**Background**

Integrators who build end-of-line cells for liquid fillers buy their handling machines complete. Their customers still stack full 25-litre canisters by hand. They need a floor-mounted, six-axis palletizing robot arm with a gripper that takes a row of four canisters at once.

We build heavy machinery and expect to sell 200 a year. That volume doesn't pay for permanent dies, and we have few skilled welders. This is a middle-priced product: integrators compare prices, but a standstill costs them more.

**Goals**

- Carry 150 kg at the tool flange, gripper included. Four full canisters weigh 105 kg.
- Reach 2.4 m from the turning axis to the wrist centre, over a full circle.
- Fill a 1,200 × 1,000 mm pallet, 150 mm high, four layers high. Its long side lies across the reach and its centre is 1.7 m from the turning axis. Rows pass 100 mm above the layer below.
- Move the three main axes at 100°/s and the wrist axes at 150°/s or more.
- Set canisters down within 3 mm.
- Lay slip sheets, 1,350 mm long over their pull tabs.

**Constraints**

- Canisters are 282 wide, 310 deep and 350 mm high, and touch in the row. The handle is 28 × 22 mm in section, runs front to back and lies flush in a well in the top.
- Tool flange to ISO 9409-1-125-6-M10.
- The base also has to fit existing pedestals: three M30 threads in a 720 mm triangle.
- Floor area 1.0 × 1.2 m. Total mass 2.5 t at most, moved on truck forks of 150 × 60 mm, 850 mm between centres.
- Indoor filling hall with drips and splashes. Compressed air at 6 bar; the 400 V servo cabinet is supplied separately.
- Losing air or power must drop nothing. After an emergency stop each axis can be freed singly.

The designer's answer:

**What the load asks**

The canisters leave 45 kg for the gripper. At 2.4 m reach, 150 kg hangs 2.21 m ahead of a shoulder that stands 188 mm in front of the turning axis: 1,472 N × 2.21 m = 3,250 N·m before any arm weighs anything. I choose a 950 mm lower arm and a 1,300 mm forearm set 225 mm above the elbow. With the lower arm 70° forward, 188 + 893 + 1,319 = 2,400 mm.

The pallet then falls well inside the range. At its nearest and farthest rows, bottom layer and top, the lower arm stands between 8° back and 50° forward, and the forearm between level and 60° down.

**Keeping the weight off the shoulder**

A motor at the elbow is the simple way to drive the forearm, but axis 2 then carries the full 3,250 N·m of payload, and a further 700 N·m for 81 kg of motor and reducer at the elbow. I put both drives in line at the shoulder instead. Axis 3 turns a 400 mm crank, and a parallel bar passes its motion to the upper arm. Axis 2 now feels the payload only at the elbow: 1,472 N × 0.893 m = 1,310 N·m. The price is a parallelogram that must not fold flat. The controller keeps the two axes within 65° of each other, where the crank still has a lever of 400 × cos 65° = 169 mm.

With the arms' own weight, axis 2 would still need an estimated 6,730 N·m. Two spring cylinders between the elbow and the frame help it back from either side. At 70° each has drawn out 233 mm on 40 mm of preload: 35 N/mm × 273 mm = 9.5 kN on a 290 mm lever, or 5,500 N·m for the pair. A dead weight half a metre behind the shoulder would have to be about 1,100 kg, which the mass limit rules out. Axis 3 does get one, because its crank already reaches backward: about 290 kg at 0.75 m gives 2,100 N·m.

What remains at the worst angles is an estimated 2,480 N·m on axis 2, at about 40° forward, and 2,640 on axis 3. The 22 N·m motors through 185:1 give 3,450 N·m after losses, and the reducers are rated at 4,400.

**A hollow middle**

Axis 1 turns a full circle with every cable inside it, so its centre must stay open. A motor on the axis would block it. Mine stands beside it and drives a hollow cycloidal reducer by a pinion, 182:1 in all, for 3,100 N·m rated and 7,800 peak. The swinging mass at full reach holds an estimated 3.7 kJ at 100°/s, which is 2,430 kg·m², so the peak torque reaches speed in about 0.55 s. A 400 × 600 mm crossed roller bearing carries the frame. A spun steel hat ties the reducer to the base, stiff in torsion and soft in tilt, so the reducer doesn't carry the tilting moment.

The harness lies in a loose bow in the base, rises through the centre tube, goes up inside the lower arm and passes through the forearm. The black hose to the gripper slides in a guide tube with a return spring. It can draw out to 1,270 mm from its cuff; the wrist needs 1,240.

**The wrist**

Held level, canisters and gripper load axis 5 with 1,030 N × 0.49 m + 400 N × 0.26 m = 610 N·m, before the hand's own parts. Axes 4 and 5 are rated at 790 N·m each. Axis 4 has two spur stages, 64:1, round an open tube. Axis 5 has a bought right-angle gearbox, 40:1, and a 3:1 gear train in the fork; the gearbox's 320 N·m becomes 960 at the joint. Axis 6 uses a bought 81:1 reducer rated at 410 N·m, of which the motor uses 310.

**Iron, at two hundred a year**

The frame, arms and fork are hollow, with bearing seats on several sides. As weldments they would take the welders we lack. Two hundred a year pays for sand-casting patterns and drill jigs, so they are ductile iron castings with 1.5° of draft, cored rooms and raised pads for milling. The counterweight is plain cast iron and the gear and wrist covers are A356. Most shafts and pins are turned 42CrMo4. Gears are 16MnCr5, hobbed and case hardened. I leave their flanks unground and thin the teeth by 0.1 to 0.12 mm for the movement in hardening, which saves grinding and costs some play.

Motors with brakes and resolvers, main reducers, bearings, seals, clamp cylinders and connectors are bought.

**Four handles at once**

Suction would have to seal on a top that is mostly handle well, cap and sloping shoulder. The handles are made for lifting, so each station has a padded hook that closes under the handle against a fixed stop. The hook's floor carries the 257 N; the 32 mm air cylinder only keeps it shut. Open, the hook leaves the handle 19 mm of play, and the stop has a 5 mm lead-in. A piloted check valve locks the closing chamber if a hose bursts. Rails and plates are 6061 aluminium, and the gripper comes to about 41 kg: rails 12, cylinders 8, plates, stops and hooks 15, the rest 6. Two suction cups beyond the ends of the row, 1,277 mm over their rims, take the slip sheet by its tabs.

**Putting it together**

Frame, waist reducer, bearing and base are joined first. Crank and lower arm go between the cheeks as one unit, and the shoulder drives enter from outside, so they also come out that way for service. The left reducer locates the shoulder; the right one has 1 mm of play in its seat and centres itself on the crank before it is tightened. The upper arm is built on a bench, hung on two elbow shafts and pinned to the bar. Counterweight, balancers, wrist, harness and gripper follow.

**Checked against the brief**

- Payload: 105 + 41 = 146 kg, without the hold that the slip sheets still need; the gripper is to be weighed with it.
- Reach and full circle: met, at 2,400 mm and ±180°.
- Pallet: met at all four extreme positions.
- Speed: met, with almost nothing in hand. At 100°/s the shoulder motors turn at 3,083 of 3,100 rpm, and at 150°/s the axis 5 motor is at its full 3,000. Axes 4 and 6 reach 210°/s. At full speed 4.5 kW gives the shoulder only 2,170 N·m, so the motors' heating must be worked out.
- Placing within 3 mm: to be tested. I estimate 7 minutes of arc of play at axis 4 and 5 at axis 5, or 1.3 and 1.0 mm at the canisters' feet, 0.66 m from the wrist centre. The other axes' play, 0.6 mm per minute of arc at axis 1, and the arms' bending are still to be added.
- Slip sheets: the cups reach 11 mm in over the pallet's edge. If the tabs are creased there, the cups must move out; the buyer must give the tabs' width. How far a sheet sags between them is to be tested.
- Tool flange: met, six M10 on a 125 mm circle. Canisters: the stations stand 283 mm apart for 282; the buyer must confirm the handle well, drawn 180 × 150 × 66 mm on a guess.
- Pedestal: met, with 35 mm holes in a 720 mm triangle. An emergency stop brings an estimated 39 kN·m, or 39 / 0.624 = 63 kN on one M30, whose proof load in 8.8 is 337 kN.
- Floor area: met, 900 × 1,035 of 1,000 × 1,200 mm.
- Mass: met, 2,230 of 2,500 kg.
- Forks: met for size, with openings of 178 × 89 mm, 848 mm between centres. Balance on the forks is to be tested.
- Splashes: the six axes, wrist covers and board box are sealed. The other covers, such as the plates at the base's ports and the cable hood, lie on rubber gaskets, and three strips of foam rubber fill the 4 mm gap that the pads leave under the base's wall. Without them a splash could reach the 400 V, which comes in behind one of those plates; to be tested.
- Loss of air or power: missed for slip sheets, which the cups let go when the air fails. Before release the tabs need a hold that works without air, tested with a sheet on the gripper; 150 − 146 = 4 kg is left for it. The model doesn't have this hold yet. Check valves hold the canisters and spring brakes the axes; to be tested.
- Freeing an axis: met, by six buttons on a 24 V line of their own. A freed axis can sink, so the arm must be propped first.
- Cost: not costed; needed before release.
- Standstill: not shown; gear, bearing and spring lives must be worked out.

Some weak spots stay open. A runaway of axis 1 bends its stop pin, which is then renewed; whether the buyer allows that standstill is to be asked. After a runaway of axis 3, the crank, the upper arm's tail and the bar bearings need inspection, and a strength sum before release. The castings keep some heavy places where the iron may draw voids, such as the lower ear of the lower arm, so the first ones should be X-rayed, and later ones fed better if voids show.

design.py (build123d, millimetres) builds the pieces and their assembly, and ends with product, the parts list, where each made piece names the folder of its shop programs. Its other words: bodies: what moves as one, the first standing still; joins: how the copies of a body hold; joints: a tree, each at 0 in the pose drawn; stops: copies that meet at the end of a range; loops: pins that close a linkage; couples: gears, screws, belts and cables; followers: pushed along until they touch; springs: their two ends; cables: drawn only; order: each copy with the way it comes from, and how far; show: about six seconds of the product at work; stands: false if it is held, hung or bolted down; mounted: what a wall, door or bench holds; pushed: stays until it is moved on; carries: the load of its use; yearly: how many are made in a year; spec: the ratings, loads, sizes and flows of such a product; drives: what moves each axis; tools: tool points with their payload; unit: two parts of one bought reducer or screw. Part 1 of 6:

FILE: design.py
"""Six-axis palletizing robot, 2.4 m reach and 150 kg, with a row gripper for four canisters."""
import math
from functools import cache
from typing import NamedTuple

from build123d import *


class Drilling(NamedTuple):
    at: Location  # its mouth; z points out of the metal
    d: float
    depth: float
    kind: str = "drill"  # drill, tap, ream, sink for a flat floor, or relief for the drill's point
    through: bool = False
    pitch: float = 0  # of a thread that isn't coarse


class Seat(NamedTuple):
    at: Location
    d: float
    depth: float
    inner: float = 0  # the opening in its floor; d if it runs through


class Facing(NamedTuple):
    at: Location
    d: float
    inner: float = 0


class Groove(NamedTuple):
    d: float  # at its floor
    land: float  # the diameter that it is cut into
    z: float
    width: float


class Channel(NamedTuple):  # a milled ring groove
    at: Location
    d: float
    inner: float
    depth: float
    sunk: float = 0  # how far inside a bore it lies; 0 if it is in a face


class Threading(NamedTuple):
    d: float
    pitch: float
    start: float
    end: float
    male: bool = True


class Gear(NamedTuple):
    module: float
    teeth: int
    z0: float
    z1: float
    play: float = 0.1  # off each tooth's thickness: room for what the quench moves, as the flanks stay unground


class Key(NamedTuple):  # DIN 6885 A
    width: float
    height: float
    length: float
    shaft: float
    z: float


class Motor(NamedTuple):
    flange: float
    plate: float
    body: float
    corner: float
    length: float
    spigot: float
    bolt_r: float
    bolt: int
    shaft: float
    reach: float


# ---------------------------------------------------------------- skeleton and pose
SHOULDER_AHEAD, SHOULDER_HEIGHT = 188, 900
LOWER_ARM, CRANK, ELBOW_OFFSET, FOREARM, WRIST_LENGTH = 950, 400, 225, 1300, 200
AXIS_1, AXIS_2, AXIS_3, AXIS_6 = -9, 25, 34, -6.5
AXIS_5 = 90 - AXIS_3  # the tool hangs plumb
DRAFT, LEAD_IN, PRESS, PLAY, TIGHT = 1.5, 0.6, 0.04, 0.04, 0.014  # TIGHT: a bearing's seat on its shaft, k5 to m5
PITCH = {3: 0.5, 4: 0.7, 5: 0.8, 6: 1, 8: 1.25, 10: 1.5, 12: 1.75, 16: 2, 20: 2.5}
CLEAR = {3: 3.4, 4: 4.5, 5: 5.5, 6: 6.6, 8: 9, 10: 11, 12: 13.5, 16: 17.5, 20: 22}  # ISO 273 medium
HEAD = {3: 5.5, 4: 7, 5: 8.5, 6: 10, 8: 13, 10: 16, 12: 18, 16: 24, 20: 30}  # ISO 4762
SOCKET = {3: 2.5, 4: 3, 5: 4, 6: 5, 8: 6, 10: 8, 12: 10, 16: 14, 20: 17}
GASKET, GASKET_GAP, MOTOR_RING, RING_DEPTH = 1, 0.85, (124, 3), 2.3  # gaskets are squeezed 15%, the O-rings in faces 23%
SPRING_PIN = (16, 40, 3)  # ISO 8752: diameter, length, wall

# ---------------------------------------------------------------- floor plate and base
FLOOR_THICK = 31.75
FLOOR_OUTLINE = [(-345, -460, 30), (345, -460, 30), (450, -230, 30), (440, 170, 30), (320, 385, 30), (150, 575, 30),
                 (-150, 575, 30), (-320, 385, 30), (-440, 170, 30), (-450, -230, 30)]
FLOOR_ANCHORS = [(-310, -420), (310, -420), (-100, 530), (100, 530)]  # for M20, with 65 or more to the base for the socket
PAD_R, PAD_D, PAD_HEIGHT, PAD_LIFT, ANCHOR, ANCHOR_HOLE = 415.7, 100, 60, 4, 30, 35  # three pads 720 apart
BASE_PLAN = [(0, 0, 430), (205, 425, 38), (-205, 425, 38)]
BASE_HEIGHT, BASE_WALL, BASE_DECK, BASE_EDGE = 280, 17, 20, 18
FOOT_STRIP = (12, 6)  # foam under the base's wall: width, and thickness before the base squeezes it to the pads' lift
NICHE = [(402, -50, 22), (520, -82, 22), (520, 82, 22), (402, 50, 22)]
COLLAR_D, COLLAR_TOP, BASE_OPENING, BASE_RING_Z = 664, 330, 500, 245
PORT_X, PORT_Y, PORT_Z, PORT_WINDOW, PORT_PLATE, PORT_SCREWS = 156, 468, 140, (70, 140), (108, 180), (90, 162)
SHEET, PORT_THICK = 3.04, 4.76
POWER_CUTOUT, POWER_SCREWS, SIGNAL_D, SIGNAL_UP, AIR_D, AIR_UP = (36, 112), (32, 130), 36, 30, 20, -40
DOG_R, DOG, DOG_THICK, DOG_SWING = 380, [(0, 0, 28), (125, 0, 16)], 25.4, 39  # the stay pushes it over against a lug, and axis 1 stops at 182 either way
DOG_PLINTH, DOG_BOSS_D, DOG_BOSS_Z, DOG_PIVOT = 4, 56, 238, (25, 40, 14)  # the pivot's shoulder: diameter, length, depth in the base
DOG_LUG, DOG_LUG_REACH, DOG_LUG_ROOT = (40, 70, 8), 68, 40  # each lug stands right behind the place that the stay strikes
MARK, ZERO_ANGLE, ZERO_R, ZERO_SCREW_Y = (5, 4), 229, 358, 15  # two drilled marks face each other at the zero of each axis
ZERO_OUTLINE = [(-9, -22, 2), (9, -22, 2), (9, 22, 2), (-9, 22, 2), (-9, 4), (-2, 0), (-9, -4)]
FOOT_MARK, CHEEK_MARKS, ARM_MARK, CRANK_MARK = (347, 355), [(190, 78, 856), (-190, 73, 884)], (140, 288, -44), (-145, 258, -15)
NOSE_MARK, SHAFT_MARK_Y, FORK_MARK_X, TILT_MARK = (144, -220), -250, 104, (76, -98.5)
BASE_BOW, BASE_BOW_Z = 125, 130  # radius and height of the harness's bow in the base

# ---------------------------------------------------------------- axis 1, all
MAIN_BEARING, MAIN_Z, MAIN_STEP, MAIN_OUTER_R, MAIN_INNER_R, MAIN_PLAY = (400, 600, 50), 290, 5, 277, 221, 0.2  # its screws hold it, not its seat
MEMBRANE_THICK, MEMBRANE_TOP, MEMBRANE_WALL_R, MEMBRANE_BEND, MEMBRANE_HOLE, MEMBRANE_D = 4.76, 335, 186, 12, 130, 598
BRIM_THICK, BRIM_LAND_D = 4.2, 490  # ground flat and parallel under the bearing
MAIN_PILOT, CROWN_PILOT = (MAIN_BEARING[0] - 2 * PLAY, 5), 10  # the frame centres the inner ring, the reducer's output the membrane and the crown ring
GREASE_ANGLE, GREASE_GROOVE = 67.5, Groove(596, MAIN_BEARING[1], 22, 6)
CROWN_BOLT_R, CROWN_RING, CROWN_RING_THICK = 95, (MEMBRANE_HOLE + 0.5, 234), 12.7
REDUCER_FLANGE, REDUCER_BODY, REDUCER_PLATE, REDUCER_BOLT_R, REDUCER_OUTPUT = 340, 290, 24, 158, 230
REDUCER_1_SEAT, REDUCER_1_TOP, REDUCER_1_RATIO = 380, 455, 35.6
CENTRE_GEAR, PINION_1 = Gear(2.5, 87, 460, 480), Gear(2.5, 17, -52, -28)
MAIN_RACES, WAIST_RACE, SHOULDER_RACE = (460, 530, MAIN_BEARING[2]), (-55, -10), (-60, -15)
MOTOR_1_Z, GUARD_D, GUARD_TRACK, CENTRE_SEAL = 510, 72, (325, 360), (70, 90, 10)  # the seal's hardened track passes the frame's bore freely
GUARD_PROFILE = [(57.15, GUARD_TRACK[0], 1), (CENTRE_SEAL[0], GUARD_TRACK[0], 2), (CENTRE_SEAL[0], 485), (GUARD_D + 2 * PRESS, 485, LEAD_IN), (GUARD_D + 2 * PRESS, MOTOR_1_Z),
                 (80, MOTOR_1_Z), (80, 518, 1), (57.15, 518, 2)]
SHANK_D, SHANK_Z, SHANK_PIN, SHANK_PIN_Z = 18, (-26, 10), (5, 30), -12  # the pinions of axes 1 and 4 are chilled, shrunk into their motors' warmed shafts (H7/u6) and pinned
SHANK_PROFILE = [(SHANK_D + PRESS, SHANK_Z[0]), (SHANK_D + PRESS, SHANK_Z[1], 1), (0, SHANK_Z[1])]
PINION_1_PROFILE = [(0, PINION_1.z0), (47.5, PINION_1.z0), (47.5, PINION_1.z1), (34, PINION_1.z1), (34, SHANK_Z[0]), *SHANK_PROFILE]
WAIST_GROOVE = Groove(285.2, REDUCER_BODY, -14, 4.15)  # for a cord of 3
WAIST_CABLES = [(0, -14, 13), (14, -14, 13), (-14, -14, 13), (-14, 0, 10), (0, 0, 10), (-14, 14, 10), (14, 0, 8), (0, 14, 10), (14, 14, 8)]  # x, y and diameter in the centre tube
INSERT_D, INSERT_Z = 58, (496, 516)
MAIN_MOTOR = Motor(174, 18, 140, 30, 218, 114.3, 100, 12, 35, 70)

# ---------------------------------------------------------------- frame
FRAME_Z = MAIN_Z + MAIN_BEARING[2] + MAIN_STEP
FOOT_SECTION = [(0, FRAME_Z), (344, FRAME_Z), (346, FRAME_Z + 2), (346, 366, 12), (326, 392, 15), (324, 444, 20), (296, 474, 30), (170, 505), (0, 505)]
FOOT_ROOM = [(0, 410), (190, 410), (200, 375), (302, 375), (308, 381), (307, 436), (288, 457), (170, 487), (0, 487)]
FOOT_FACE_D = 640  # milled for the bearing and the lip of its seal
FOOT_BOSS, FOOT_BOSS_X, FOOT_BOSS_TOP = (44, 60, 8), 312, 457  # the jaws grip it while the cheeks are bored
CHEEK_IN, CHEEK_OUT, CHEEK_FOOT_Z, CHEEK_EDGE = 175, 300, 470, 22
CHEEK_SIDE = [(-222, 400, 24), (136, 400, 24), (-SHOULDER_AHEAD, SHOULDER_HEIGHT, 253)]
CHEEK_FACETS = [((196, -262, CHEEK_FOOT_Z), (CHEEK_OUT, -395, 760), (CHEEK_OUT, -118, CHEEK_FOOT_Z)),
                ((196, 150, CHEEK_FOOT_Z), (CHEEK_OUT, 92, CHEEK_FOOT_Z), (CHEEK_OUT, 78, 820))]  # three points on the front and on the rear facet
CHEEK_WALL, YOKE_PAD = 17, (210, 48)
CHEEK_HUB_D, CHEEK_HUB_X, REDUCER_SEAT_X = 380, 232, 262
CHEEK_FLUTE, CHEEK_FLUTE_ARC = [(187, 4), (205, -7, 10), (223, 4)], (155, 110)  # its section; where it starts round the motor flange, and its sweep
FRONT_WALL = [(-285, 450), (-262, 450), (-312, 655, 12), (-280, 670, 6), (-280, 700, 8), (-348, 700, 16)]
CABLE_WINDOW, CABLE_WINDOW_D = (-105, 630), 76
INNER_WINDOW = (-80, 580)  # in the inner wall of each cheek, where the cables pass below the swing of the arm's heel
STAY, STAY_D, STAY_HOLE, STAY_BOSS_D, STAY_BOSS_Z, STAY_SEAT, STAY_EAR_THICK = (268, -385), 34.925, 35.5, 58, 700, 40, 27
# Below its ear the stay is the stop pin of axis 1. Its sleeve takes a slow touch. A runaway at full speed, load and reach brings 3.7 kJ:
# the stay then yields at 150 kN, could take 4.9 kJ before it left the dog, and is renewed.
STAY_FOOT_Z, STAY_SLEEVE, STAY_SCREW_Z, STAY_SCREW_GRIP = 286, (45, 50), 720, 13  # a cross screw carries it
STAY_EAR = [(20, -280, 20), (45, -358, 22), (120, -345, 22), (175, -378, -30), (*STAY, 40), (285, -150, 20)]
# At full speed and load, with rotor and weight, axis 2 brings 1250 J to its stops, and axis 3 1280 J backward and 1550 J forward.
# Squeezed by a third, a short buffer takes 700 J and 77 kN, and they stand in pairs; a long one takes 1770 J and 97 kN.
BUFFER, LONG_BUFFER, BUFFER_STUD = (80, 50), (90, 100), (12, 15)
STOP_2, STOP_3, STOP_FOLD = 71.5, -29, 66  # the angles at which axis 2, axis 3 and the parallelogram meet their buffers
FRONT_BUFFER = (100, -308, 708)
HEEL_BUFFER, DECK_BUFFER = (120, -264, 658), (43, 470)  # in the frame; under the crank's deck
DRAIN_ANGLE, DRAIN_R, DRAIN_Z, OIL_THREAD = -72.5, 348, 386, (20, 1.5)
FILLER, OIL_LEVEL = (125, 175, 505), (462, 472)  # beside the gears of axis 1; the marks of its dipstick

# ---------------------------------------------------------------- shoulder drives, fork-lift pockets
SHOULDER_RATIO, OUTPUT_X, OUTPUT_BOLT_R, OUTPUT_SCREW_X = 185, 155, 88, 252
OUTPUT_RINGS, REDUCER_BORE, OUTPUT_CAP = [(210, 3), (142, 3)], 60.1, (60, 8)  # O-rings outside and inside the output screws, and a cap in the bore, keep the oil in
# The left cheek alone locates the shoulder. The right reducer lies free in its seat and is centred by the crank before its flange screws are tightened.
REDUCER_FLOAT = 1
FLANGE_THICK, FLANGE_SPIGOT, PLUG_R = 20, 270, 118
FLANGE_PROFILE = [(MAIN_MOTOR.spigot, -12, 1), (FLANGE_SPIGOT - 0.1, -12, 1), (FLANGE_SPIGOT - 0.1, 0), (REDUCER_FLANGE, 0, 1),
                  (REDUCER_FLANGE, FLANGE_THICK, 2), (MAIN_MOTOR.spigot, FLANGE_THICK, 1)]
FLANGE_GROOVE = Groove(265.2, FLANGE_SPIGOT, -8, 4.15)  # for a cord of 3
POCKET, POCKET_WALL, POCKET_LENGTH, POCKET_CORNER, POCKET_Y, POCKET_UP = (209.55, 120.65), 15.875, 76, 26, 150, 182
YOKE_THICK, YOKE_BOLT_R, YOKE_BOLT_STEP = 19.05, 205, 20
YOKE_OUTLINE = [(-196, 112, 10), (-138, 112, 10), (-75, 176, 150), (75, 176, 150), (138, 112, 10), (196, 112, 10), (196, 246, 15), (-196, 246, 15)]

# ---------------------------------------------------------------- lower arm, crank, counterweight, parallel bar
ARM_ROWS = [(-10, 150, -92, 70, 40), (70, 156, -160, 72, 42), (160, 159, -196, 72, 44), (290, 159, -178, 71, 44), (420, 157, -153, 70, 44),
            (560, 152, -130, 69, 42), (700, 146, -109, 68, 38), (830, 141, -91, 70, 30), (LOWER_ARM, 136, -74, 74, 20)]  # z, half width, front, rear, corner
ARM_ROOM_ROWS = [(170, 141, -176, 54, 30), (290, 142, -161, 54, 30), (420, 141, -137, 54, 30), (560, 136, -114, 53, 28),
                 (700, 130, -93, 52, 24), (830, 120, -73, 52, 20)]
ARM_HALF, ARM_HUB_D, ARM_HUB_X, ARM_DISC_D, ARM_EAR_D, ARM_EAR_X, ARM_SLOT_Z = 160, 190, 92, 290, 160, (70, 140), 850
ARM_RIB, ARM_RIB_HALF, ARM_SEAM, ARM_STRIKER = [(-166, 100, 10), (-122, -10, 20), (-50, -70, 10), (-60, 40, 10)], 9, (12, 4), [(0, 0, 38), (0, -36, 30)]
ARM_HEEL, ARM_HEEL_X = [(20, -26, 20), (32, -20, 20), (70, 160, 30), (20, 160, 20)], (96, 156)  # from the face of its buffer
FOLD_WELL_D, FOLD_WELL_WALL = 116, 20  # the long buffer in the arm's back has room to bulge
ARM_WINDOW, ARM_THROAT_Y, ARM_WINDOW_SIZE = (60, 76, 250), -10, (80, 100)  # cable ways
HARNESS_CLAMP, HARNESS_SCREW_Y = (100, 144, 17), 63
ARM_CABLES = [(-6, -19, 10), (6, -19, 6), (0, -6, 10), (0, 6, 6), (11, 6, 10), (11, -6, 6), (-11, 6, 10), (-11, -6, 8)]  # across, beside and diameter in the bundle
ARM_FOOT_ROOM = [(50, 176), (-172, 176), (-146, 80, 30), (-92, 18, 8), (-50, 72, 40), (0, 84, 40), (50, 68, 8)]
ARM_LIFT_HOLES = [(-115, 205), (20, 205), (-15, 790)]  # holes that hold it on the machine
CRANK_BEARING, CRANK_BEARING_GAP, JOURNAL_SEAT = (80, 125, 22), 30, 70
CRANK_FLOAT = 3  # both inner rings are fast on the journal; the outer rings slide in the arm's bore, so far short of its floor
CRANK_X = (-ARM_HALF, -96)
CRANK_SIDE = [(0, 0, 140), (200, -110, 70), (425, -72, 28), (410, -10, 42), (176, -10, -30)]  # a belly backs the hollow that the lower arm folds into
LUG_X, LUG_SIDE = (28, 60), [(357, -76, 12), (443, -76, 12), (CRANK, 0, 46)]
LUG_SEAT_X, LUG_SEAT_D = 26, 54  # the milled bosses between the lugs
DECK_Y, DECK_Z, DECK_WIDTH, DECK_ROOT_Y, DECK_PAD_Y = (340, 795), (-100, -60), 150, 450, 595
CRANK_TOOLING = [(120, -108), (180, -120), (240, -90), (320, -45)]  # holes that hold it on the machine
WEIGHT_BOLT_X, WEIGHT_BOLTS_Y, WEIGHT_PIN_Y, PAD_RISE = 34, (660, 770), 715, 4  # the milled pads and the screws reach past its centre of gravity
WEIGHT_FRONT, WEIGHT_SLOPE, WEIGHT_THICK, WEIGHT_PARTING, WEIGHT_EDGE = 500, 28, 165, -34, 14  # the slab lies level when axis 3 is at -28
WEIGHT_PLAN = [(206, 72, 22), (226, 0, 20), (448, 0, 22), (416, 380, 60), (190, 492, 420)]  # half of it
WEIGHT_SOLE = [(235, 128, 22), (255, 39, 20), (440, 39, 22), (418, 295, 60), (190, 435, 420)]
WEIGHT_GROOVE, WEIGHT_GROOVE_Y, WEIGHT_GROOVE_SLOPE = 112, 130, -5
WEIGHT_SADDLE = (88, 320)  # half width and length of the recess for the crank's deck
WEIGHT_POCKET_R, WEIGHT_ROOF = 13, 40
WEIGHT_TOOLING = 84  # the pilots of the front screw holes run through so much metal, and hold it on the machine
WEIGHT_POCKETS = [(0, 170, 402), (68, 170, 402), (124, 162, 402), (176, 162, 394), (228, 162, 376), (280, 76, 350), (332, 74, 318), (384, 74, 286)]  # x, from and to
JOURNAL_PROFILE = [(0, -54), (JOURNAL_SEAT + PRESS, -54, 1), (JOURNAL_SEAT + PRESS, 0), (92, 0), (92, 6), (80 + TIGHT, 6), (80 + TIGHT, 89, 1), (0, 89)]
JOURNAL_GROOVE = Groove(76.5, 80.1, 80, 2.65)  # DIN 471
BAR_BEARING, BAR_EYE_D, BAR_WIDTH, BAR_SHANK = (40, 80, 28), 104, 44, (72, 64)
BAR_NECK, BAR_SHOULDER_D = (160, 84), 68  # length and depth of the ends that meet the buffer; the bore round the spacer's collar
BAR_TOOLING = (-225, 225)  # holes that hold it for boring
BAR_PIN_PROFILE = [(0, -68), (40 + PRESS / 2, -68, 2), (40 + PRESS / 2, LUG_X[1]), (50, LUG_X[1]), (50, 66, 1), (0, 66)]
BAR_PIN_GROOVE = Groove(37.5, 40.1, -62.15, 1.85)  # DIN 471
BAR_EYE_GROOVE, EAR_GROOVE = (83.5, 79, 2.65), (49.5, 46, 1.85)  # DIN 472
BAR_SPACER = LUG_SEAT_X - BAR_BEARING[2] / 2 - 0.1  # its collar lies in the eye, which keeps it in line for the pin
BAR_SPACER_PROFILE = [(40.2, 0, 0.5), (50, 0), (50, 1), (66, 1, 0.3), (66, 7, 0.3), (50, 7), (50, BAR_SPACER, 1), (40.2, BAR_SPACER, 0.5)]  # the collar clears the lugs of the eye's circlip

# ---------------------------------------------------------------- balancers (z runs up the cylinder, 0 at its upper eye)
BALANCER_X, BALANCER_UP, BALANCER_LUG_X, BALANCER_LUG_R = 270, 290, (182, 242), 44
EYE_BEARING, EYE_WASHER = (30, 47, 22), (13, 37, 3)
BALANCER_D, BALANCER_WALL, BALANCER_TUBE_Z = 203.2, 4.76, (-586, -92)
BALANCER_BORE = BALANCER_D - 2 * BALANCER_WALL
EAR_R, EAR_THICK, HEAD_TOP = 50, 50.8, -78
ROD_D, ROD_BORE, GUIDE_D, GUIDE_BORE, GUIDE_SEAT = 50, 38.1, 31.75, 22.225, 23
PISTON_Z, WALL_Z, ROD_END_Z, GUIDE_END_Z = (-140, -122), -580, -602, -515
OUTER_SPIGOT, INNER_SPIGOT, SPRING_STEP = 149, 108, 6  # two steps centre the springs at each end
JACK_Y = 72  # two M10 x 80 in place of the head's short screws push the piston out and hold the springs for fitting
HEAD_PROFILE = [(0, -90), (GUIDE_D + 0.25, -90), (GUIDE_D + 0.25, -100, 1), (BALANCER_BORE - 0.4, -100, 1), (BALANCER_BORE - 0.4, BALANCER_TUBE_Z[1]),
                (BALANCER_D, BALANCER_TUBE_Z[1]), (BALANCER_D, HEAD_TOP, 7), (0, HEAD_TOP)]
END_WALL_PROFILE = [(54, WALL_Z + 2 * SPRING_STEP, 1), (54, -584), (62, -584), (62, -606, 1), (96, -606), (BALANCER_D, -592), (BALANCER_D, BALANCER_TUBE_Z[0]),
                    (BALANCER_BORE - 0.4, BALANCER_TUBE_Z[0]), (BALANCER_BORE - 0.4, WALL_Z, 1), (OUTER_SPIGOT, WALL_Z), (OUTER_SPIGOT, WALL_Z + SPRING_STEP, 1),
                    (INNER_SPIGOT, WALL_Z + SPRING_STEP), (INNER_SPIGOT, WALL_Z + 2 * SPRING_STEP, 1)]
END_WALL_GROOVE = Groove(65, 62, -602.15, 2.15)  # DIN 472
OUTLET_RING_PROFILE = [(ROD_D + 0.1, -600, 0.5), (62 + PRESS, -600, 0.5), (62 + PRESS, -584, 1), (ROD_D + 0.1, -584, 0.5)]
PISTON_PROFILE = [(ROD_D + 0.2, PISTON_Z[0] - 2 * SPRING_STEP, 1), (INNER_SPIGOT, PISTON_Z[0] - 2 * SPRING_STEP, 1), (INNER_SPIGOT, PISTON_Z[0] - SPRING_STEP),
                  (OUTER_SPIGOT, PISTON_Z[0] - SPRING_STEP, 1), (OUTER_SPIGOT, PISTON_Z[0]), (188, PISTON_Z[0], 1), (188, PISTON_Z[1], 2), (ROD_D + 0.2, PISTON_Z[1], 1)]
GUIDE_BUSH_PROFILE = [(14, -540), (ROD_BORE - 0.3, -540, 1.5), (ROD_BORE - 0.3, GUIDE_END_Z, 1), (GUIDE_SEAT + PRESS, GUIDE_END_Z), (GUIDE_SEAT + PRESS, -490, 1), (14, -490)]
ROD_PLUG_Z, ROD_COLLAR, ROD_NUT = (-608, -568), 41, (46, 15)  # the collar leaves room for a fillet weld of 4 within the rod's diameter
ROD_PLUG_PROFILE = [(30, ROD_PLUG_Z[0]), (ROD_COLLAR, ROD_PLUG_Z[0], 0.5), (ROD_COLLAR, ROD_END_Z), (ROD_BORE - 0.2, ROD_END_Z), (ROD_BORE - 0.2, ROD_PLUG_Z[1], 1), (30, ROD_PLUG_Z[1])]
ROD_PLUG_THREAD, ROD_END_D, ROD_END_NECK, ROD_END_LENGTH = Threading(30, 2, *ROD_PLUG_Z, False), 73, 37, 110
# outside diameter, wire, active coils, free length, height of its seats; shot peened and preset
SPRINGS = {"Outer spring": (185, 17, 7.5, 480, 0), "Inner spring": (135, 12, 10.5, 466, SPRING_STEP)}
ANCHOR_PIN_D = 40
EYE_SEAT = (BALANCER_X - EYE_BEARING[2] / 2, BALANCER_X + EYE_BEARING[2] / 2 - 0.5)
ANCHOR_GROOVE = BAR_PIN_GROOVE._replace(z=179)
ANCHOR_PIN_PROFILE = [(0, 175), (ANCHOR_PIN_D + PRESS, 175, 1), (ANCHOR_PIN_D + PRESS, BALANCER_LUG_X[1]), (46, BALANCER_LUG_X[1]), (46, 254),
                      (37, EYE_SEAT[0]), (30 - PLAY, EYE_SEAT[0]), (30 - PLAY, EYE_SEAT[1], 1), (0, EYE_SEAT[1])]

# ---------------------------------------------------------------- elbow and upper arm (y runs back along axis 4)
ELBOW_BEARING, ELBOW_EAR_X, ELBOW_EAR_R, ELBOW_SHOULDER_X, ELBOW_SEAT_X = (60, 110, 23.75), (146, 212), 72, 158, 107
ELBOW_SEAL, ELBOW_CAP, ELBOW_NUT = (60, 80, 8), (50, 110, 10), (55, 75, 13)
CAGE_ROOM, ELBOW_CAGE_D, REAR_CAGE_D, TILT_CAGE_D = 4, 98, 177, 103  # the cups' shoulders have the catalogue's abutment diameters
ELBOW_SHAFT_PROFILE = [(0, ARM_EAR_X[0]), (30, ARM_EAR_X[0], 1.5), (30, ELBOW_SEAT_X), (60 - PLAY / 2, ELBOW_SEAT_X, 1), (60 - PLAY / 2, 177, 1), (55, 177), (55, 196, 1.5), (50, 196),
                       (50, 236, 3), (37, 236), (37, EYE_SEAT[0]), (30 - PLAY, EYE_SEAT[0]), (30 - PLAY, EYE_SEAT[1], 1), (0, EYE_SEAT[1])]
ELBOW_THREADS, ELBOW_FLATS = [Threading(30, 2, ARM_EAR_X[0], 102), Threading(55, 2, 196, 180.5)], (46, 216, 236)
ELBOW_RELIEF = Groove(27, 30, 101, 6)
BARREL_SECTION = [(0, -235), (140, -235, 10), (146, -205, 60), (146, 170), (0, 170)]
BARREL_ROOM = [(0, -165), (104, -165), (130, -140, 12), (130, 88, 12), (94, 110), (0, 110)]
SADDLE_ROWS = [(0, 112, -70), (110, 108, -74), (160, 86, -108), (206, 40, -145)]  # x, half length and height of its upper corners
SADDLE_ROOF = -137
TAIL_SIDE = [(250, -190, 42), (CRANK, -ELBOW_OFFSET, 48), (276, -140, -28), (225, -120, 20), (60, -130, 30)]
FRONT_BEARING, REAR_BEARING, FRONT_SEAT_Y, REAR_SEAT_Y, TUBE_SEAL = (160, 220, 38), (140, 190, 32), -177, 133, (190, 220, 15)
SHAFT_FRONT, SHAFT_REAR, SHAFT_BORE, ARM_FLANGE_D, ARM_BOLT_R, ARM_SPIGOT, SPIGOT_PLAY = -262, 205, 88.9, 250, 112, 180, 0.14
SHAFT_RING, SHAFT_REBATE, ROLL_SHIM, LAY_SHIM = (93, 2), (97, 1.55), (140, 170, 1), (37, 47, 0.5)  # shims are picked to give the bearings their preload
TUBE_SHAFT_PROFILE = [(SHAFT_BORE, SHAFT_FRONT - 6, 3), (ARM_SPIGOT - SPIGOT_PLAY, SHAFT_FRONT - 6, 1), (ARM_SPIGOT - SPIGOT_PLAY, SHAFT_FRONT), (ARM_FLANGE_D, SHAFT_FRONT, 1),
                      (ARM_FLANGE_D, -239, 2), (190, -239), (190, -215, 2), (160 + TIGHT, -215), (160 + TIGHT, -172, 1), (146, -172), (146, 108, 1),
                      (140 + TIGHT, 108), (140 + TIGHT, SHAFT_REAR, 1), (SHAFT_REBATE[0], SHAFT_REAR), (SHAFT_REBATE[0], SHAFT_REAR - SHAFT_REBATE[1]), (SHAFT_BORE, SHAFT_REAR - SHAFT_REBATE[1])]
CASE_Y, CASE_FLOOR_Y, CASE_RIM, COVER_THICK, MOTOR_4_X = (154, 256), 178, 15, 24, -222
# A seal ahead of the rear bearing keeps the oil in the gear case, so the lay wheel dips at every pitch of the arm; the front bearing is packed with grease.
CASE_SEAL, CASE_LIP_D, COVER_DRAIN, COVER_FILLER = (140, 170, 15), 160, (222, -65), (190, 100)  # the filler sets the level, 4.5 litres
ROLL_PLAY = 0.12  # each mesh of axis 4 has 0.33 of radial room on its fixed centres
GEAR_4, PINION_4B, WHEEL_4, PINION_4 = Gear(2, 136, 181, 222, ROLL_PLAY), Gear(2, 17, 179, 226, ROLL_PLAY), Gear(1.5, 136, 236, 251, ROLL_PLAY), Gear(1.5, 17, -99, -79, ROLL_PLAY)
GEAR_4_BOLT_R, GUARD_4_D, LAY_BEARING, LAY_KEY = 57, 56, (25, 47, 15), Key(8, 7, 28, 28, 241)
STEADY_BEARING, BEARING_RELIEF = (17, 35, 10), 3  # the cover carries the far end of the motor's pinion; room behind the inner rings
STEADY_Z = CASE_Y[0] - CASE_Y[1]
COVER_SLOT = (6, 8, 9)  # width, length, depth: the dowel beside the motor locates the cover, and the far one only clocks it, in this slot
GEAR_4_BOLTS, GEAR_4_BOLT_STEP = 8, 38  # the circle has one wide gap, which stands under the lay wheel while the screws are driven
PINION_4_PROFILE = [(0, STEADY_Z - STEADY_BEARING[2]), (17 + TIGHT, STEADY_Z - STEADY_BEARING[2], 1), (17 + TIGHT, STEADY_Z), (21, STEADY_Z), (21, PINION_4.z0), (28.5, PINION_4.z0),
                    (28.5, PINION_4.z1), (21, PINION_4.z1), (21, SHANK_Z[0]), *SHANK_PROFILE]
GEAR_4_PROFILE = [(GUARD_4_D, GEAR_4.z1, 1), (GUARD_4_D, SHAFT_REAR), (140 + PLAY, SHAFT_REAR), (140 + PLAY, 166, 1), (158, 166, 1), (158, GEAR_4.z0),
                  (276, GEAR_4.z0), (276, GEAR_4.z1)]
LAY_SHAFT_PROFILE = [(0, 164), (25 + TIGHT, 164, 1), (25 + TIGHT, CASE_FLOOR_Y), (28, CASE_FLOOR_Y), (28, PINION_4B.z0), (38, PINION_4B.z0), (38, PINION_4B.z1), (28 + PRESS, PINION_4B.z1),
                     (28 + PRESS, CASE_Y[1], 0.3), (25 + TIGHT, CASE_Y[1]), (25 + TIGHT, 270, 1), (0, 270)]
LAY_HUB_D, LAY_HUB_END = 56, 255  # the wheel is shrunk on: the fit alone holds twice the 240 N m peak, so the key never works
WHEEL_4_PROFILE = [(28, PINION_4B.z1, 1), (LAY_HUB_D, PINION_4B.z1, 1), (LAY_HUB_D, WHEEL_4.z0), (207, WHEEL_4.z0), (207, WHEEL_4.z1), (LAY_HUB_D, WHEEL_4.z1),
                   (LAY_HUB_D, LAY_HUB_END, 1), (28, LAY_HUB_END, 0.5)]
GUARD_4_PROFILE = [(47.625, SHAFT_REAR + 1, 1), (GUARD_4_D + PRESS, SHAFT_REAR + 1, 1), (GUARD_4_D + PRESS, GEAR_4.z1), (60, GEAR_4.z1), (60, 284, 1.5), (47.625, 284, 2)]
HOOD_R, HOOD_FLANGE_R, HOOD_HEIGHT, HOOD_THICK, HOOD_CORNER, HOOD_ROOT, HOOD_BOLT_R, HOOD_HOLE = 116, 142, 100, 2.28, 28, 5, 133, (50, 44)
MOTOR_4 = Motor(140, 14, 122, 30, 325, 110, 82.5, 10, 32, -SHANK_Z[0])
MOTOR_SOCKET, MOTOR_PLUG_Z = 23, (-12, 27)  # M23 x 1
PLUG_TURN, PLUG_BARREL_Z, PLUG_BARREL = 115, 15, (14, 46)  # the plugs of axis 4 are angled down and inward, so their leads stay behind all that turns with the forearm

# ---------------------------------------------------------------- forearm and hose guide
WRIST_BACK = 420
ARM_FRONT = WRIST_BACK - FOREARM
FOREARM_SECTION = [(0, ARM_FRONT), (125, ARM_FRONT), (125, -858, 4), (99, -857, 3), (97, -800, 200), (99, -285, 3), (125, -284, 4), (125, SHAFT_FRONT), (0, SHAFT_FRONT)]
FOREARM_BORE, FOREARM_GRIP, HEAD_SEAT_D, HEAD_SEAT_R = 172, 20, 80, 141
FOREARM_TOOLING_R = 106  # holes that hold it on the machine
RIDGE_HALF, RIDGE_TOP, RIDGE_Y, OUTLET_Y, OUTLET_X = 42, 122, (-832, -310), (-440, -475), -106
BRACKET_Y, BRACKET_WIDTH, BRACKET_BEND, BRACKET_BOLTS_Y, GUIDE_Z = (-490, -295), 84, 4, (-470, -330), 245
HOSE_GUIDE_D, HOSE_GUIDE_WALL, HOSE_GUIDE_Y, HOSE_D = 34.925, 1.587, (-945, BRACKET_Y[1] - SHEET), 25.4
# The hose slides in its guide, and a spring draws it back by a collar on its end. From the cuff it is 790 long as it stands, and 1270 drawn out;
# axes 5 and 6 need 1240 at the ends of their ranges. The two pale loops behind the guide give their lines that travel.
HOSE_TRAVEL, HOSE_COLLAR, HOSE_SPRING = 480, (31, 16), (30, 1.9, 52, 810)  # the spring, with room to swell in the guide: outside diameter, wire, active coils, free length
LINE_BUSH, LINE_BUSH_FLANGE = (22, 26, 10), (31, 3)  # in the bracket's rear leg
HOSE_END_Y = HOSE_GUIDE_Y[1] - LINE_BUSH_FLANGE[1]
HOSE_SPRING_FITTED = HOSE_END_Y - HOSE_COLLAR[1] - HOSE_GUIDE_Y[0]
SLEEVE_THREAD = Threading(33, 1.5, -16, 0, False)
SLEEVE_PROFILE = [(SLEEVE_THREAD.d, -16), (44, -16, 3), (44, 40, 2), (HOSE_GUIDE_D + 0.25, 40, 0.5), (HOSE_GUIDE_D + 0.25, 0), (SLEEVE_THREAD.d, 0)]
SLEEVE_GROOVES, GUIDE_COLLAR, CUFF_LENGTH = [Groove(39, 44, z, 4.15) for z in (-4, 18)], (46, 18), 72
CUFF_THREAD, CUFF_RELIEF = SLEEVE_THREAD._replace(start=0, end=-13.5, male=True), Groove(31, SLEEVE_THREAD.d, -16, 3.15)
CUFF_PROFILE = [(HOSE_D + 1, -CUFF_LENGTH, 2), (36, -CUFF_LENGTH, 1), (42, -30), (42, -16, 1), (CUFF_THREAD.d, -16), (CUFF_THREAD.d, 0, 0.5), (HOSE_D + 1, 0)]

# ---------------------------------------------------------------- wrist (origin at the wrist centre)
WRIST_ROWS = [(178, 120, -104, 112, 45), (230, 121, -110, 138, 55), (290, 120, -110, 140, 62), (350, 112, -108, 126, 80), (400, 106, -106, 116, 92)]  # y, half width, bottom, top, corner
WRIST_ROOM_ROWS = [(194, 92, -88, 98, 40), (240, 92, -94, 120, 48), (300, 92, -94, 122, 55), (375, 86, -88, 100, 78)]
FORK_SIDE, FORK_X, FORK_FLOOR_X, FORK_RIM = [(0, 0, 114), (170, 0, 116), (262, 0, 90), (170, 0, 116)], (92, 140), 120, 15
WRIST_COVER_HEIGHT, WRIST_COVER_WALL, WRIST_COVER_EDGE, WRIST_WINDOW, WRIST_BROW, FORK_EDGE = 25, 7, 15, 64, 10, 8
SIGHT, SIGHT_COVER, SIGHT_PAD, SIGHT_D, SIGHT_SCREW_Y = (-108, 272, 122), (40, 48), 16, 20, 17
WRIST_TOOLING = [(205, -62), (205, 72), (315, 0)]  # holes that hold it on the machine
TILT_BEARING, TILT_SEAL, TILT_SHOULDER_X, NEEDLE_BEARING, IDLER_BEARING = (80, 110, 20), (80, 100, 7), 103, (40, 62, 22), (60, 85, 25)
GEAR_5, IDLER_5, PINION_5 = Gear(3, 60, 124, 149), Gear(3, 45, 124, 149), Gear(3, 20, 123, 150)
# The idler stands above the line of the other two. Its pin turns on an eccentric foot, drawn in the middle of its range, until the meshes
# just run free at their tightest place (about 5 minutes of arc are left in all), and the centre screw clamps it
IDLER_UP, IDLER_THROW, IDLER_FOOT, IDLER_PIN_X, IDLER_SCREW_X = 25, 1.5, 80, (114, 154), 138
GEARBOX_RATIO, GEARBOX_FLANGE, GEARBOX_BODY, GEARBOX_SEAT_Y, GEARBOX_PLATE, GEARBOX_BOLT_R, GEARBOX_HEAD = 40, 145, 120, 400, 15, 67.5, 88
GEARBOX_RECESS, HAND_CABLE_X = 170, 78.5  # the leads of axis 6 lie in a way cored in the fork, outside the gearbox's flange
PINION_5_KEY, TRUNNION_X, TRUNNION_BOLT_R, TRUNNION_SCREW_X = Key(8, 7, 80, 30, 0), 84, 29, 120
TRUNNION_SEAT, TRUNNION_END, TILT_SHIM = TILT_SHOULDER_X + TILT_BEARING[2], 130, (80, 100, 1)
PINION_SEAL, PINION_BOSS, PINION_END, PINION_WASHER = (40, 52, 7), (80, 84), 1 - GEARBOX_HEAD / 2, (10.5, 40, 4)
TRUNNION_BORE, TRUNNION_GROMMET_X, HAND_CABLES = 36, (86, 102), [(-6, -5, 10), (6, -5, 6)]
# Five M16 hold the tilt gear by friction, 2000 N m against the peak of 1700, on a face set in flange sealant. One spring pin clocks it and backs them up.
GEAR_5_BOLT_R, GEAR_5_SCREW_X, GEAR_5_RECESS, GEAR_5_WALL_X = 27, 137, 82, 55
GEAR_5_PROFILE = [(0, TRUNNION_X), (80 - PLAY / 2, TRUNNION_X, 1), (80 - PLAY / 2, TRUNNION_SEAT), (92, TRUNNION_SEAT), (92, GEAR_5.z0), (186, GEAR_5.z0), (186, GEAR_5.z1),
                  (GEAR_5_RECESS, GEAR_5.z1, 1), (GEAR_5_RECESS, GEAR_5_SCREW_X), (0, GEAR_5_SCREW_X)]
TRUNNION_PROFILE = [(TRUNNION_BORE, TRUNNION_X, 2), (80 - PLAY / 2, TRUNNION_X, 1), (80 - PLAY / 2, TRUNNION_SEAT + TILT_SHIM[2]), (92, TRUNNION_SEAT + TILT_SHIM[2]),
                    (92, TRUNNION_END, 1), (TRUNNION_BORE, TRUNNION_END, 1.5)]
IDLER_BORE, IDLER_LIP_X = IDLER_BEARING[1] - PRESS, 121.5  # P6
IDLER_PROFILE = [(IDLER_BORE, IDLER_5.z0), (79, IDLER_5.z0), (79, IDLER_LIP_X), (94, IDLER_LIP_X), (94, IDLER_5.z0), (141, IDLER_5.z0), (141, IDLER_5.z1),
                 (IDLER_BORE, IDLER_5.z1, 0.5)]
IDLER_PIN_PROFILE = [(0, FORK_FLOOR_X), (67, FORK_FLOOR_X), (67, IDLER_5.z0), (60 + TIGHT, IDLER_5.z0), (60 + TIGHT, IDLER_PIN_X[1], LEAD_IN), (0, IDLER_PIN_X[1])]
IDLER_FOOT_PROFILE = [(0, IDLER_PIN_X[0]), (IDLER_FOOT - PLAY, IDLER_PIN_X[0], LEAD_IN), (IDLER_FOOT - PLAY, FORK_FLOOR_X), (0, FORK_FLOOR_X)]
IDLER_GROOVE = Groove(57, 60.1, IDLER_5.z1, 2.15)  # DIN 471
PINION_5_PROFILE = [(0, PINION_END), (30 - PLAY / 2, PINION_END, 1), (30 - PLAY / 2, GEARBOX_HEAD / 2), (40 + TIGHT, GEARBOX_HEAD / 2, 2), (40 + TIGHT, FORK_FLOOR_X),
                    (46, FORK_FLOOR_X), (46, PINION_5.z0), (66, PINION_5.z0), (66, PINION_5.z1), (0, PINION_5.z1)]  # its key passes through the seal
MOTOR_5, MOTOR_6 = Motor(115, 12, 100, 32, 230, 95, 65, 8, 19, 40), Motor(100, 10, 90, 28, 175, 80, 57.5, 6, 16, 32)
TILT_R, TILT_HALF, TILT_Z, TILT_DISC_D, TILT_ROOM_HALF = 89, 88, (-156, 118), 200, 62
REDUCER_6, REDUCER_6_RATIO, REDUCER_6_BOLT_R, REDUCER_6_PLATE, MOTOR_6_Z = (110, 142, 172), 81, 79, 12, -90  # output, body, flange
CAP_PROFILE = [(0, 130), (124, 130), (140, 122), (140, TILT_Z[1]), (176, TILT_Z[1]), (176, 126), (170, 132), (152, 136), (120, 138), (0, 138)]
DISC_THICK, DISC_BOLT_R, TOOL_BOLT_R, TOOL_RECESS = 24, 32, 62.5, 80  # ISO 9409-1-125-6-M10
DISC_BOLTS, DISC_DOWEL_R = 12, 45  # the screws hold 1350 N m by friction against the peak of 890, and a diamond pin clocks the disc
DIAMOND_PIN, DISC_PIN_LENGTH = (10, 10, 8, 60), 20  # diameter, shank, width of the relieved head, angle between its flanks; the relief faces the pilot
DISC_PROFILE = [(0, 8), (TOOL_RECESS, 8), (TOOL_RECESS, 0, 1), (160, 0, 1), (160, DISC_THICK, 1), (40 - PLAY, DISC_THICK), (40 - PLAY, DISC_THICK + 4, 1), (0, DISC_THICK + 4)]

# ---------------------------------------------------------------- board box on the left cheek, all
BOX_Y, BOX, BOX_CORNER, BOX_WALL, BOX_DEPTH, BOX_SCREWS = -55, (203.2, 152.4), 12, 4.76, 53, (184.5, 134)  # the screws stand in the wall's corners and locate it
BOX_OPENING, BOX_GASKET, BOX_GAP = (184, 130), 3, 2.4  # its gaskets, like those of ports, gland plate, hood and sight cover, are squeezed 20%

BOX_CABLES = [(-10, -22, 6), (-2, 24, 13), (2, -24, 6), (-8, -8, 6), (4, -8, 6), (0, 4, 6), (-22, 0, 8)]  # y, z and diameter in the window
BOARD, BOARD_AT, BOARD_SCREWS, STANDOFF, BOARD_THICK = (84, 104), (46, 0), (74, 94), 10, 1.6
BOARD_PLUG_X, BOARD_WIRES_X, BOARD_PLUG_PITCH = -20, -36, 12
CELL_AT, CELL_HOLE_GAP = (30, -20), 16.95  # the fixing holes of a holder for a CR123A cell
BUTTON_D, BUTTON_PITCH, BUTTON_X, LID_GLANDS, GLAND_PLATE, GLAND_SCREWS, GLAND_GAP = 12, 20, -8, (-52, 10), (100, 110), (80, 90), 36

# ---------------------------------------------------------------- gripper (z = 0 on the tool face)
ADAPTER_THICK, TOP_THICK, PLATE, RAIL, RAIL_LENGTH, RAIL_Y = 16, 12.7, 9.53, (25.4, 50.8), 1170, (-105, 115, 305)
ADAPTER_PILOT, TOOL_DOWEL_LENGTH = (25, 8), 35  # its pilot centres the top plate, and the flange's dowel reaches through it into that plate
ADAPTER_PROFILE = [(0, -ADAPTER_THICK - ADAPTER_PILOT[1]), (ADAPTER_PILOT[0] - PLAY, -ADAPTER_THICK - ADAPTER_PILOT[1], 1), (ADAPTER_PILOT[0] - PLAY, -ADAPTER_THICK),
                   (158, -ADAPTER_THICK, 1), (158, 0, 1), (TOOL_RECESS - PLAY, 0), (TOOL_RECESS - PLAY, 5, 1), (0, 5)]
RAIL_TOP = -ADAPTER_THICK - TOP_THICK
RAIL_BOTTOM = RAIL_TOP - RAIL[1]
TOP_OUTLINE = [(-105, -118, 10), (105, -118, 10), (105, 128, 10), (-20, 128, 10), (-20, 318, 10), (-260, 318, 10), (-260, 78, 10), (-152, 78, 6), (-152, -64, 10), (-105, -64, 10)]
TOP_BOLTS_X, END_BOLTS_Z = (-92, -35, 35, 92), (RAIL_TOP - 10, RAIL_BOTTOM + 10)
END_OUTLINE = [(-132, -185, 8), (10, -200, 20), (90, -275, 20), (325, -295, 10), (325, RAIL_TOP, 4), (-132, RAIL_TOP, 4)]
END_WINDOWS = [(215, -125, 130, 60), (215, -225, 130, 70)]
CANISTER, CANISTER_PITCH, CANISTER_Y, CANISTER_TOP, HANDLE, HANDLE_WELL = (282, 310, 350), 283, -22, -112, (28, 22), (180, 150, 66)  # a closed-up row
STATION_OUTLINE = [(-78, -118, 6), (3, -118, 6), (3, 128, 6), (-78, 128, 6)]
STATION_BOLTS_X, SENSOR_AT, SENSOR_D, SENSOR_Z = (-68, -12), (-20, 62), 18, (-14, 62)
SLIDE_X, SLIDE_Y, SLIDE_WIDTH, SLIDE_HEIGHT = (-78, 3), -8, 112, 48
SLIDE_STROKE, SLIDE_SPARE = 45, 5  # open, it leaves a handle 19 of play; it grips this far short of its end
SLIDE_BOLTS_X, SLIDE_BOLT_Y, SLIDE_GRIP, SLIDE_YOKE = (-58, -30), 21, 40.5, 10
SLIDE_PORTS_X, PORT_ELBOW, PORT_PILOT = (-70, -10), 12, 16
HOOK_THICK, HOOK_WIDTH, HOOK_BEND, HOOK_TIP, HOOK_BOLT_Y = 4.76, 130, 6, -12, 20
HOOK_PAD, PAD_SQUEEZE = (126, 16, 4.76), 0.26
JAW, JAW_NOSE, JAW_STEP, JAW_LEAD_IN = (57.15, 44.45), 12, 22.35, 5  # its bevel finds the handle, its step takes the side, its roof keeps the canister from rocking
SUCKER_Y, SUCKER_BLOCK, SUCKER_Z, SUCKER_D, SUCKER_DROP = 55, (38.1, 63.5, 50.8), -135, 20, 165  # the cups reach below the end plates
VALVES_AT, VALVES, VALVE_SCREWS, JUNCTION_AT, JUNCTION, JUNCTION_SCREWS = (-140, 225), (170, 90, 52), 154, (-185, 104), (130, 50, 30), 114
SWIVEL_AT, SWIVEL_FOOT, SWIVEL_SCREWS, SWIVEL_TURN = (-130, -22), (40, 76, 20), 60, 208  # its elbow follows the hose round the flange, below the fork
SWIVEL_D, SWIVEL_GRIP, SWIVEL_TOP, SPOUT_Z, SPOUT_LENGTH = 38, 13, 58, 38, 40


# ================================================================ places
X_OF = {"+X": (0, 1, 0), "-X": (0, -1, 0), "+Y": (-1, 0, 0), "-Y": (1, 0, 0), "+Z": (1, 0, 0), "-Z": (1, 0, 0)}
FLIP = Rot(180, 0, 0)


def toward(way, x=0, y=0, z=0):
    """A place whose z points that way; on an upright face its y points up."""
    normal = [int(way[0] + "1") * (way[1] == axis) for axis in "XYZ"]
    return Plane((x, y, z), X_OF[way], normal).location


def side(sign, x, y=0, z=0):
    """A place on the right (-1) or left (1) side, facing outward."""
    return toward("+X" if sign > 0 else "-X", sign * x, y, z)


def up(z):
    return Pos(0, 0, z)


def around(at, radius, angles):
    return [at * Rot(0, 0, angle) * Pos(radius, 0, 0) for angle in angles]


def circle_of(at, radius, count, first=None):
    return around(at, radius, [(180 / count if first is None else first) + k * 360 / count for k in range(count)])


def corners(at, size):
    return [at * Pos(x * size[0] / 2, y * size[1] / 2) for x, y in ((-1, -1), (1, -1), (1, 1), (-1, 1))]


def lifted(places, z):
    return [place * up(z) for place in places]


def spot(at, x=0, y=0, z=0):
    return [round(v, 4) + 0 for v in (at * Pos(x, y, z)).position]


def way(at, x=0, y=0, z=1):
    return [round(v, 7) for v in ((at * Pos(x, y, z)).position - at.position).normalized()]


def centres(a, b):
    return a.module * (a.teeth + b.teeth) / 2


def meshed(a, turn, b, line):
    """How far wheel b is turned when it meshes with wheel a, which is turned by turn; line points from a to b."""
    return line + 180 + 180 / b.teeth - (turn - line) * a.teeth / b.teeth


SIDES = (-1, 1)
FRAME = up(FLOOR_THICK)
BASE = FRAME * Rot(0, 0, -AXIS_1)
SHOULDER = FRAME * Pos(0, -SHOULDER_AHEAD, SHOULDER_HEIGHT)
ARM = SHOULDER * Rot(AXIS_2, 0, 0)
CRANKED = SHOULDER * Rot(AXIS_3, 0, 0)
BAR = CRANKED * Pos(0, CRANK, 0) * Rot(AXIS_2 - AXIS_3, 0, 0)
ELBOW = ARM * up(LOWER_ARM)
UPPER = ELBOW * Rot(AXIS_3 - AXIS_2, 0, 0) * up(ELBOW_OFFSET)
WRIST = UPPER * Pos(0, -FOREARM, 0)
TILT = WRIST * Rot(AXIS_5 - 90, 0, 0)
TOOL = TILT * up(-WRIST_LENGTH) * Rot(0, 0, AXIS_6)


def swung(angle):
    """The lower arm or the crank at that angle, in the frame's coordinates."""
    return Pos(0, -SHOULDER_AHEAD, SHOULDER_HEIGHT) * Rot(angle, 0, 0)


def radial(angle, radius, z):
    return Rot(0, 0, angle) * toward("+X", radius, 0, z)


def balancer_at(lean):
    """The balancer's angle to the lower arm, and how far its rod is drawn out, when the arm leans so far."""
    back, down = BALANCER_UP * math.sin(math.radians(lean)), LOWER_ARM - BALANCER_UP * math.cos(math.radians(lean))
    return math.degrees(math.atan2(back, down)), math.hypot(back, down) - (LOWER_ARM - BALANCER_UP)


SWING, DRAWN = balancer_at(AXIS_2)
BALANCERS = [ELBOW * Pos(s * BALANCER_X, 0, 0) * Rot(SWING, 0, 0) for s in SIDES]
RODS = lifted(BALANCERS, -DRAWN)
ROD_EYES = [rod * side(s, 0, 0, BALANCER_UP - LOWER_ARM) for s, rod in zip(SIDES, RODS)]
SPRING_FITTED = PISTON_Z[0] - DRAWN - WALL_Z


# ================================================================ sketches and features that many pieces share
def outline(points, plane=Plane.XY):
    """A face through corners (x, y) or (x, y, radius)."""
    marks = [Vector(p[0], p[1]) for p in points]
    turns = []
    for k, point in enumerate(points):
        here, radius = marks[k], point[2] if len(point) > 2 else 0
        a, b = (marks[k - 1] - here).normalized(), (marks[(k + 1) % len(marks)] - here).normalized()
        half = math.radians(a.get_angle(b)) / 2
        reach = radius / math.tan(half)
        turns.append((here + a * reach, here + (a + b).normalized() * (radius / math.sin(half) - radius), here + b * reach) if radius else (here,))
    return joined(turns, plane)


def belt(circles, plane=Plane.XY, grow=0):
    """The face that a belt round circles (x, y, radius) encloses, anticlockwise; a negative radius is a hollow."""
    normals = [math.atan2(b[1] - a[1], b[0] - a[0]) - math.acos((a[2] - b[2]) / math.dist(a[:2], b[:2])) for a, b in zip(circles, circles[1:] + circles[:1])]
    turns = []
    for k, (x, y, radius) in enumerate(circles):
        sweep = (normals[k] - normals[k - 1]) % math.tau - (math.tau if radius < 0 else 0)
        turns.append([Vector(x + (radius + grow) * math.cos(t), y + (radius + grow) * math.sin(t)) for t in (normals[k - 1] + sweep * f for f in (0, 0.5, 1))])
    return joined(turns, plane)


def joined(turns, plane):
    edges = []
    for turn, following in zip(turns, turns[1:] + turns[:1]):
        if len(turn) == 3:
            edges.append(Edge.make_three_point_arc(*turn))
        if (following[0] - turn[-1]).length > 1e-6:
            edges.append(Edge.make_line(turn[-1], following[0]))
    return plane.location * Face(Wire(edges))


def oblong(width, height, radius=0, x=0, y=0):
    return [(x + a * width / 2, y + b * height / 2, radius) for a, b in ((-1, -1), (1, -1), (1, 1), (-1, 1))]


def crowned(half, low, high, radius, plane):
    """A rounded section whose two broad faces fall away from the parting line at x = 0."""
    fall = (half - radius) * math.tan(math.radians(2 * DRAFT))
    x, a, b = half - radius, low + radius, high - radius
    return belt([(-x, a + fall, radius), (0, a, radius), (x, a + fall, radius), (x, b - fall, radius), (0, b, radius), (-x, b - fall, radius)], plane)


def drafted(circles, plane, start, end, edge=0, grow=0):
    """A slab that narrows by the draft from start to end, where its edge is rounded."""
    far = plane.offset(end)
    with BuildPart() as slab:
        loft([belt(circles, plane.offset(start), grow), belt(circles, far, grow - abs(end - start) * math.tan(math.radians(DRAFT)))], ruled=True)
        if edge:
            fillet(lying_in(slab.edges(), far), edge)
    return slab.part


def lying_in(edges, plane):
    return [e for e in edges if all(abs(plane.to_local_coords(e @ t).Z) < 1e-3 for t in (0, 0.4, 1))]


def chamfered(profile):
    """The corners (diameter, z) of a turned profile; a third number breaks that corner."""
    out = []
    for k, (d, z, *edge) in enumerate(profile):
        for other in (profile[k - 1], profile[(k + 1) % len(profile)]) if edge else ():
            step = Vector((other[0] - d) / 2, other[1] - z).normalized() * edge[0]
            out.append((round(d + 2 * step.X, 4), round(z + step.Y, 4)))
        if not edge:
            out.append((d, z))
    return out


def half_section(profile):
    return outline([(d / 2, z) for d, z in chamfered(profile)], Plane.XZ)


def ring_profile(bore, d, z0, z1, edge=0):
    return [(x, z, edge) if edge and x else (x, z) for x, z in ((bore, z0), (d, z0), (d, z1), (bore, z1))]


def round_body(profile, at=Location()):
    return at * Solid.revolve(half_section(profile), 360, Axis.Z)


def rod(d, z0, z1, at=Location()):
    return at * Solid.make_cylinder(d / 2, z1 - z0, Plane.XY.offset(z0))


def block(xs, ys, zs):
    return Solid.make_box(*(max(v) - min(v) for v in (xs, ys, zs)), Plane((min(xs), min(ys), min(zs))))
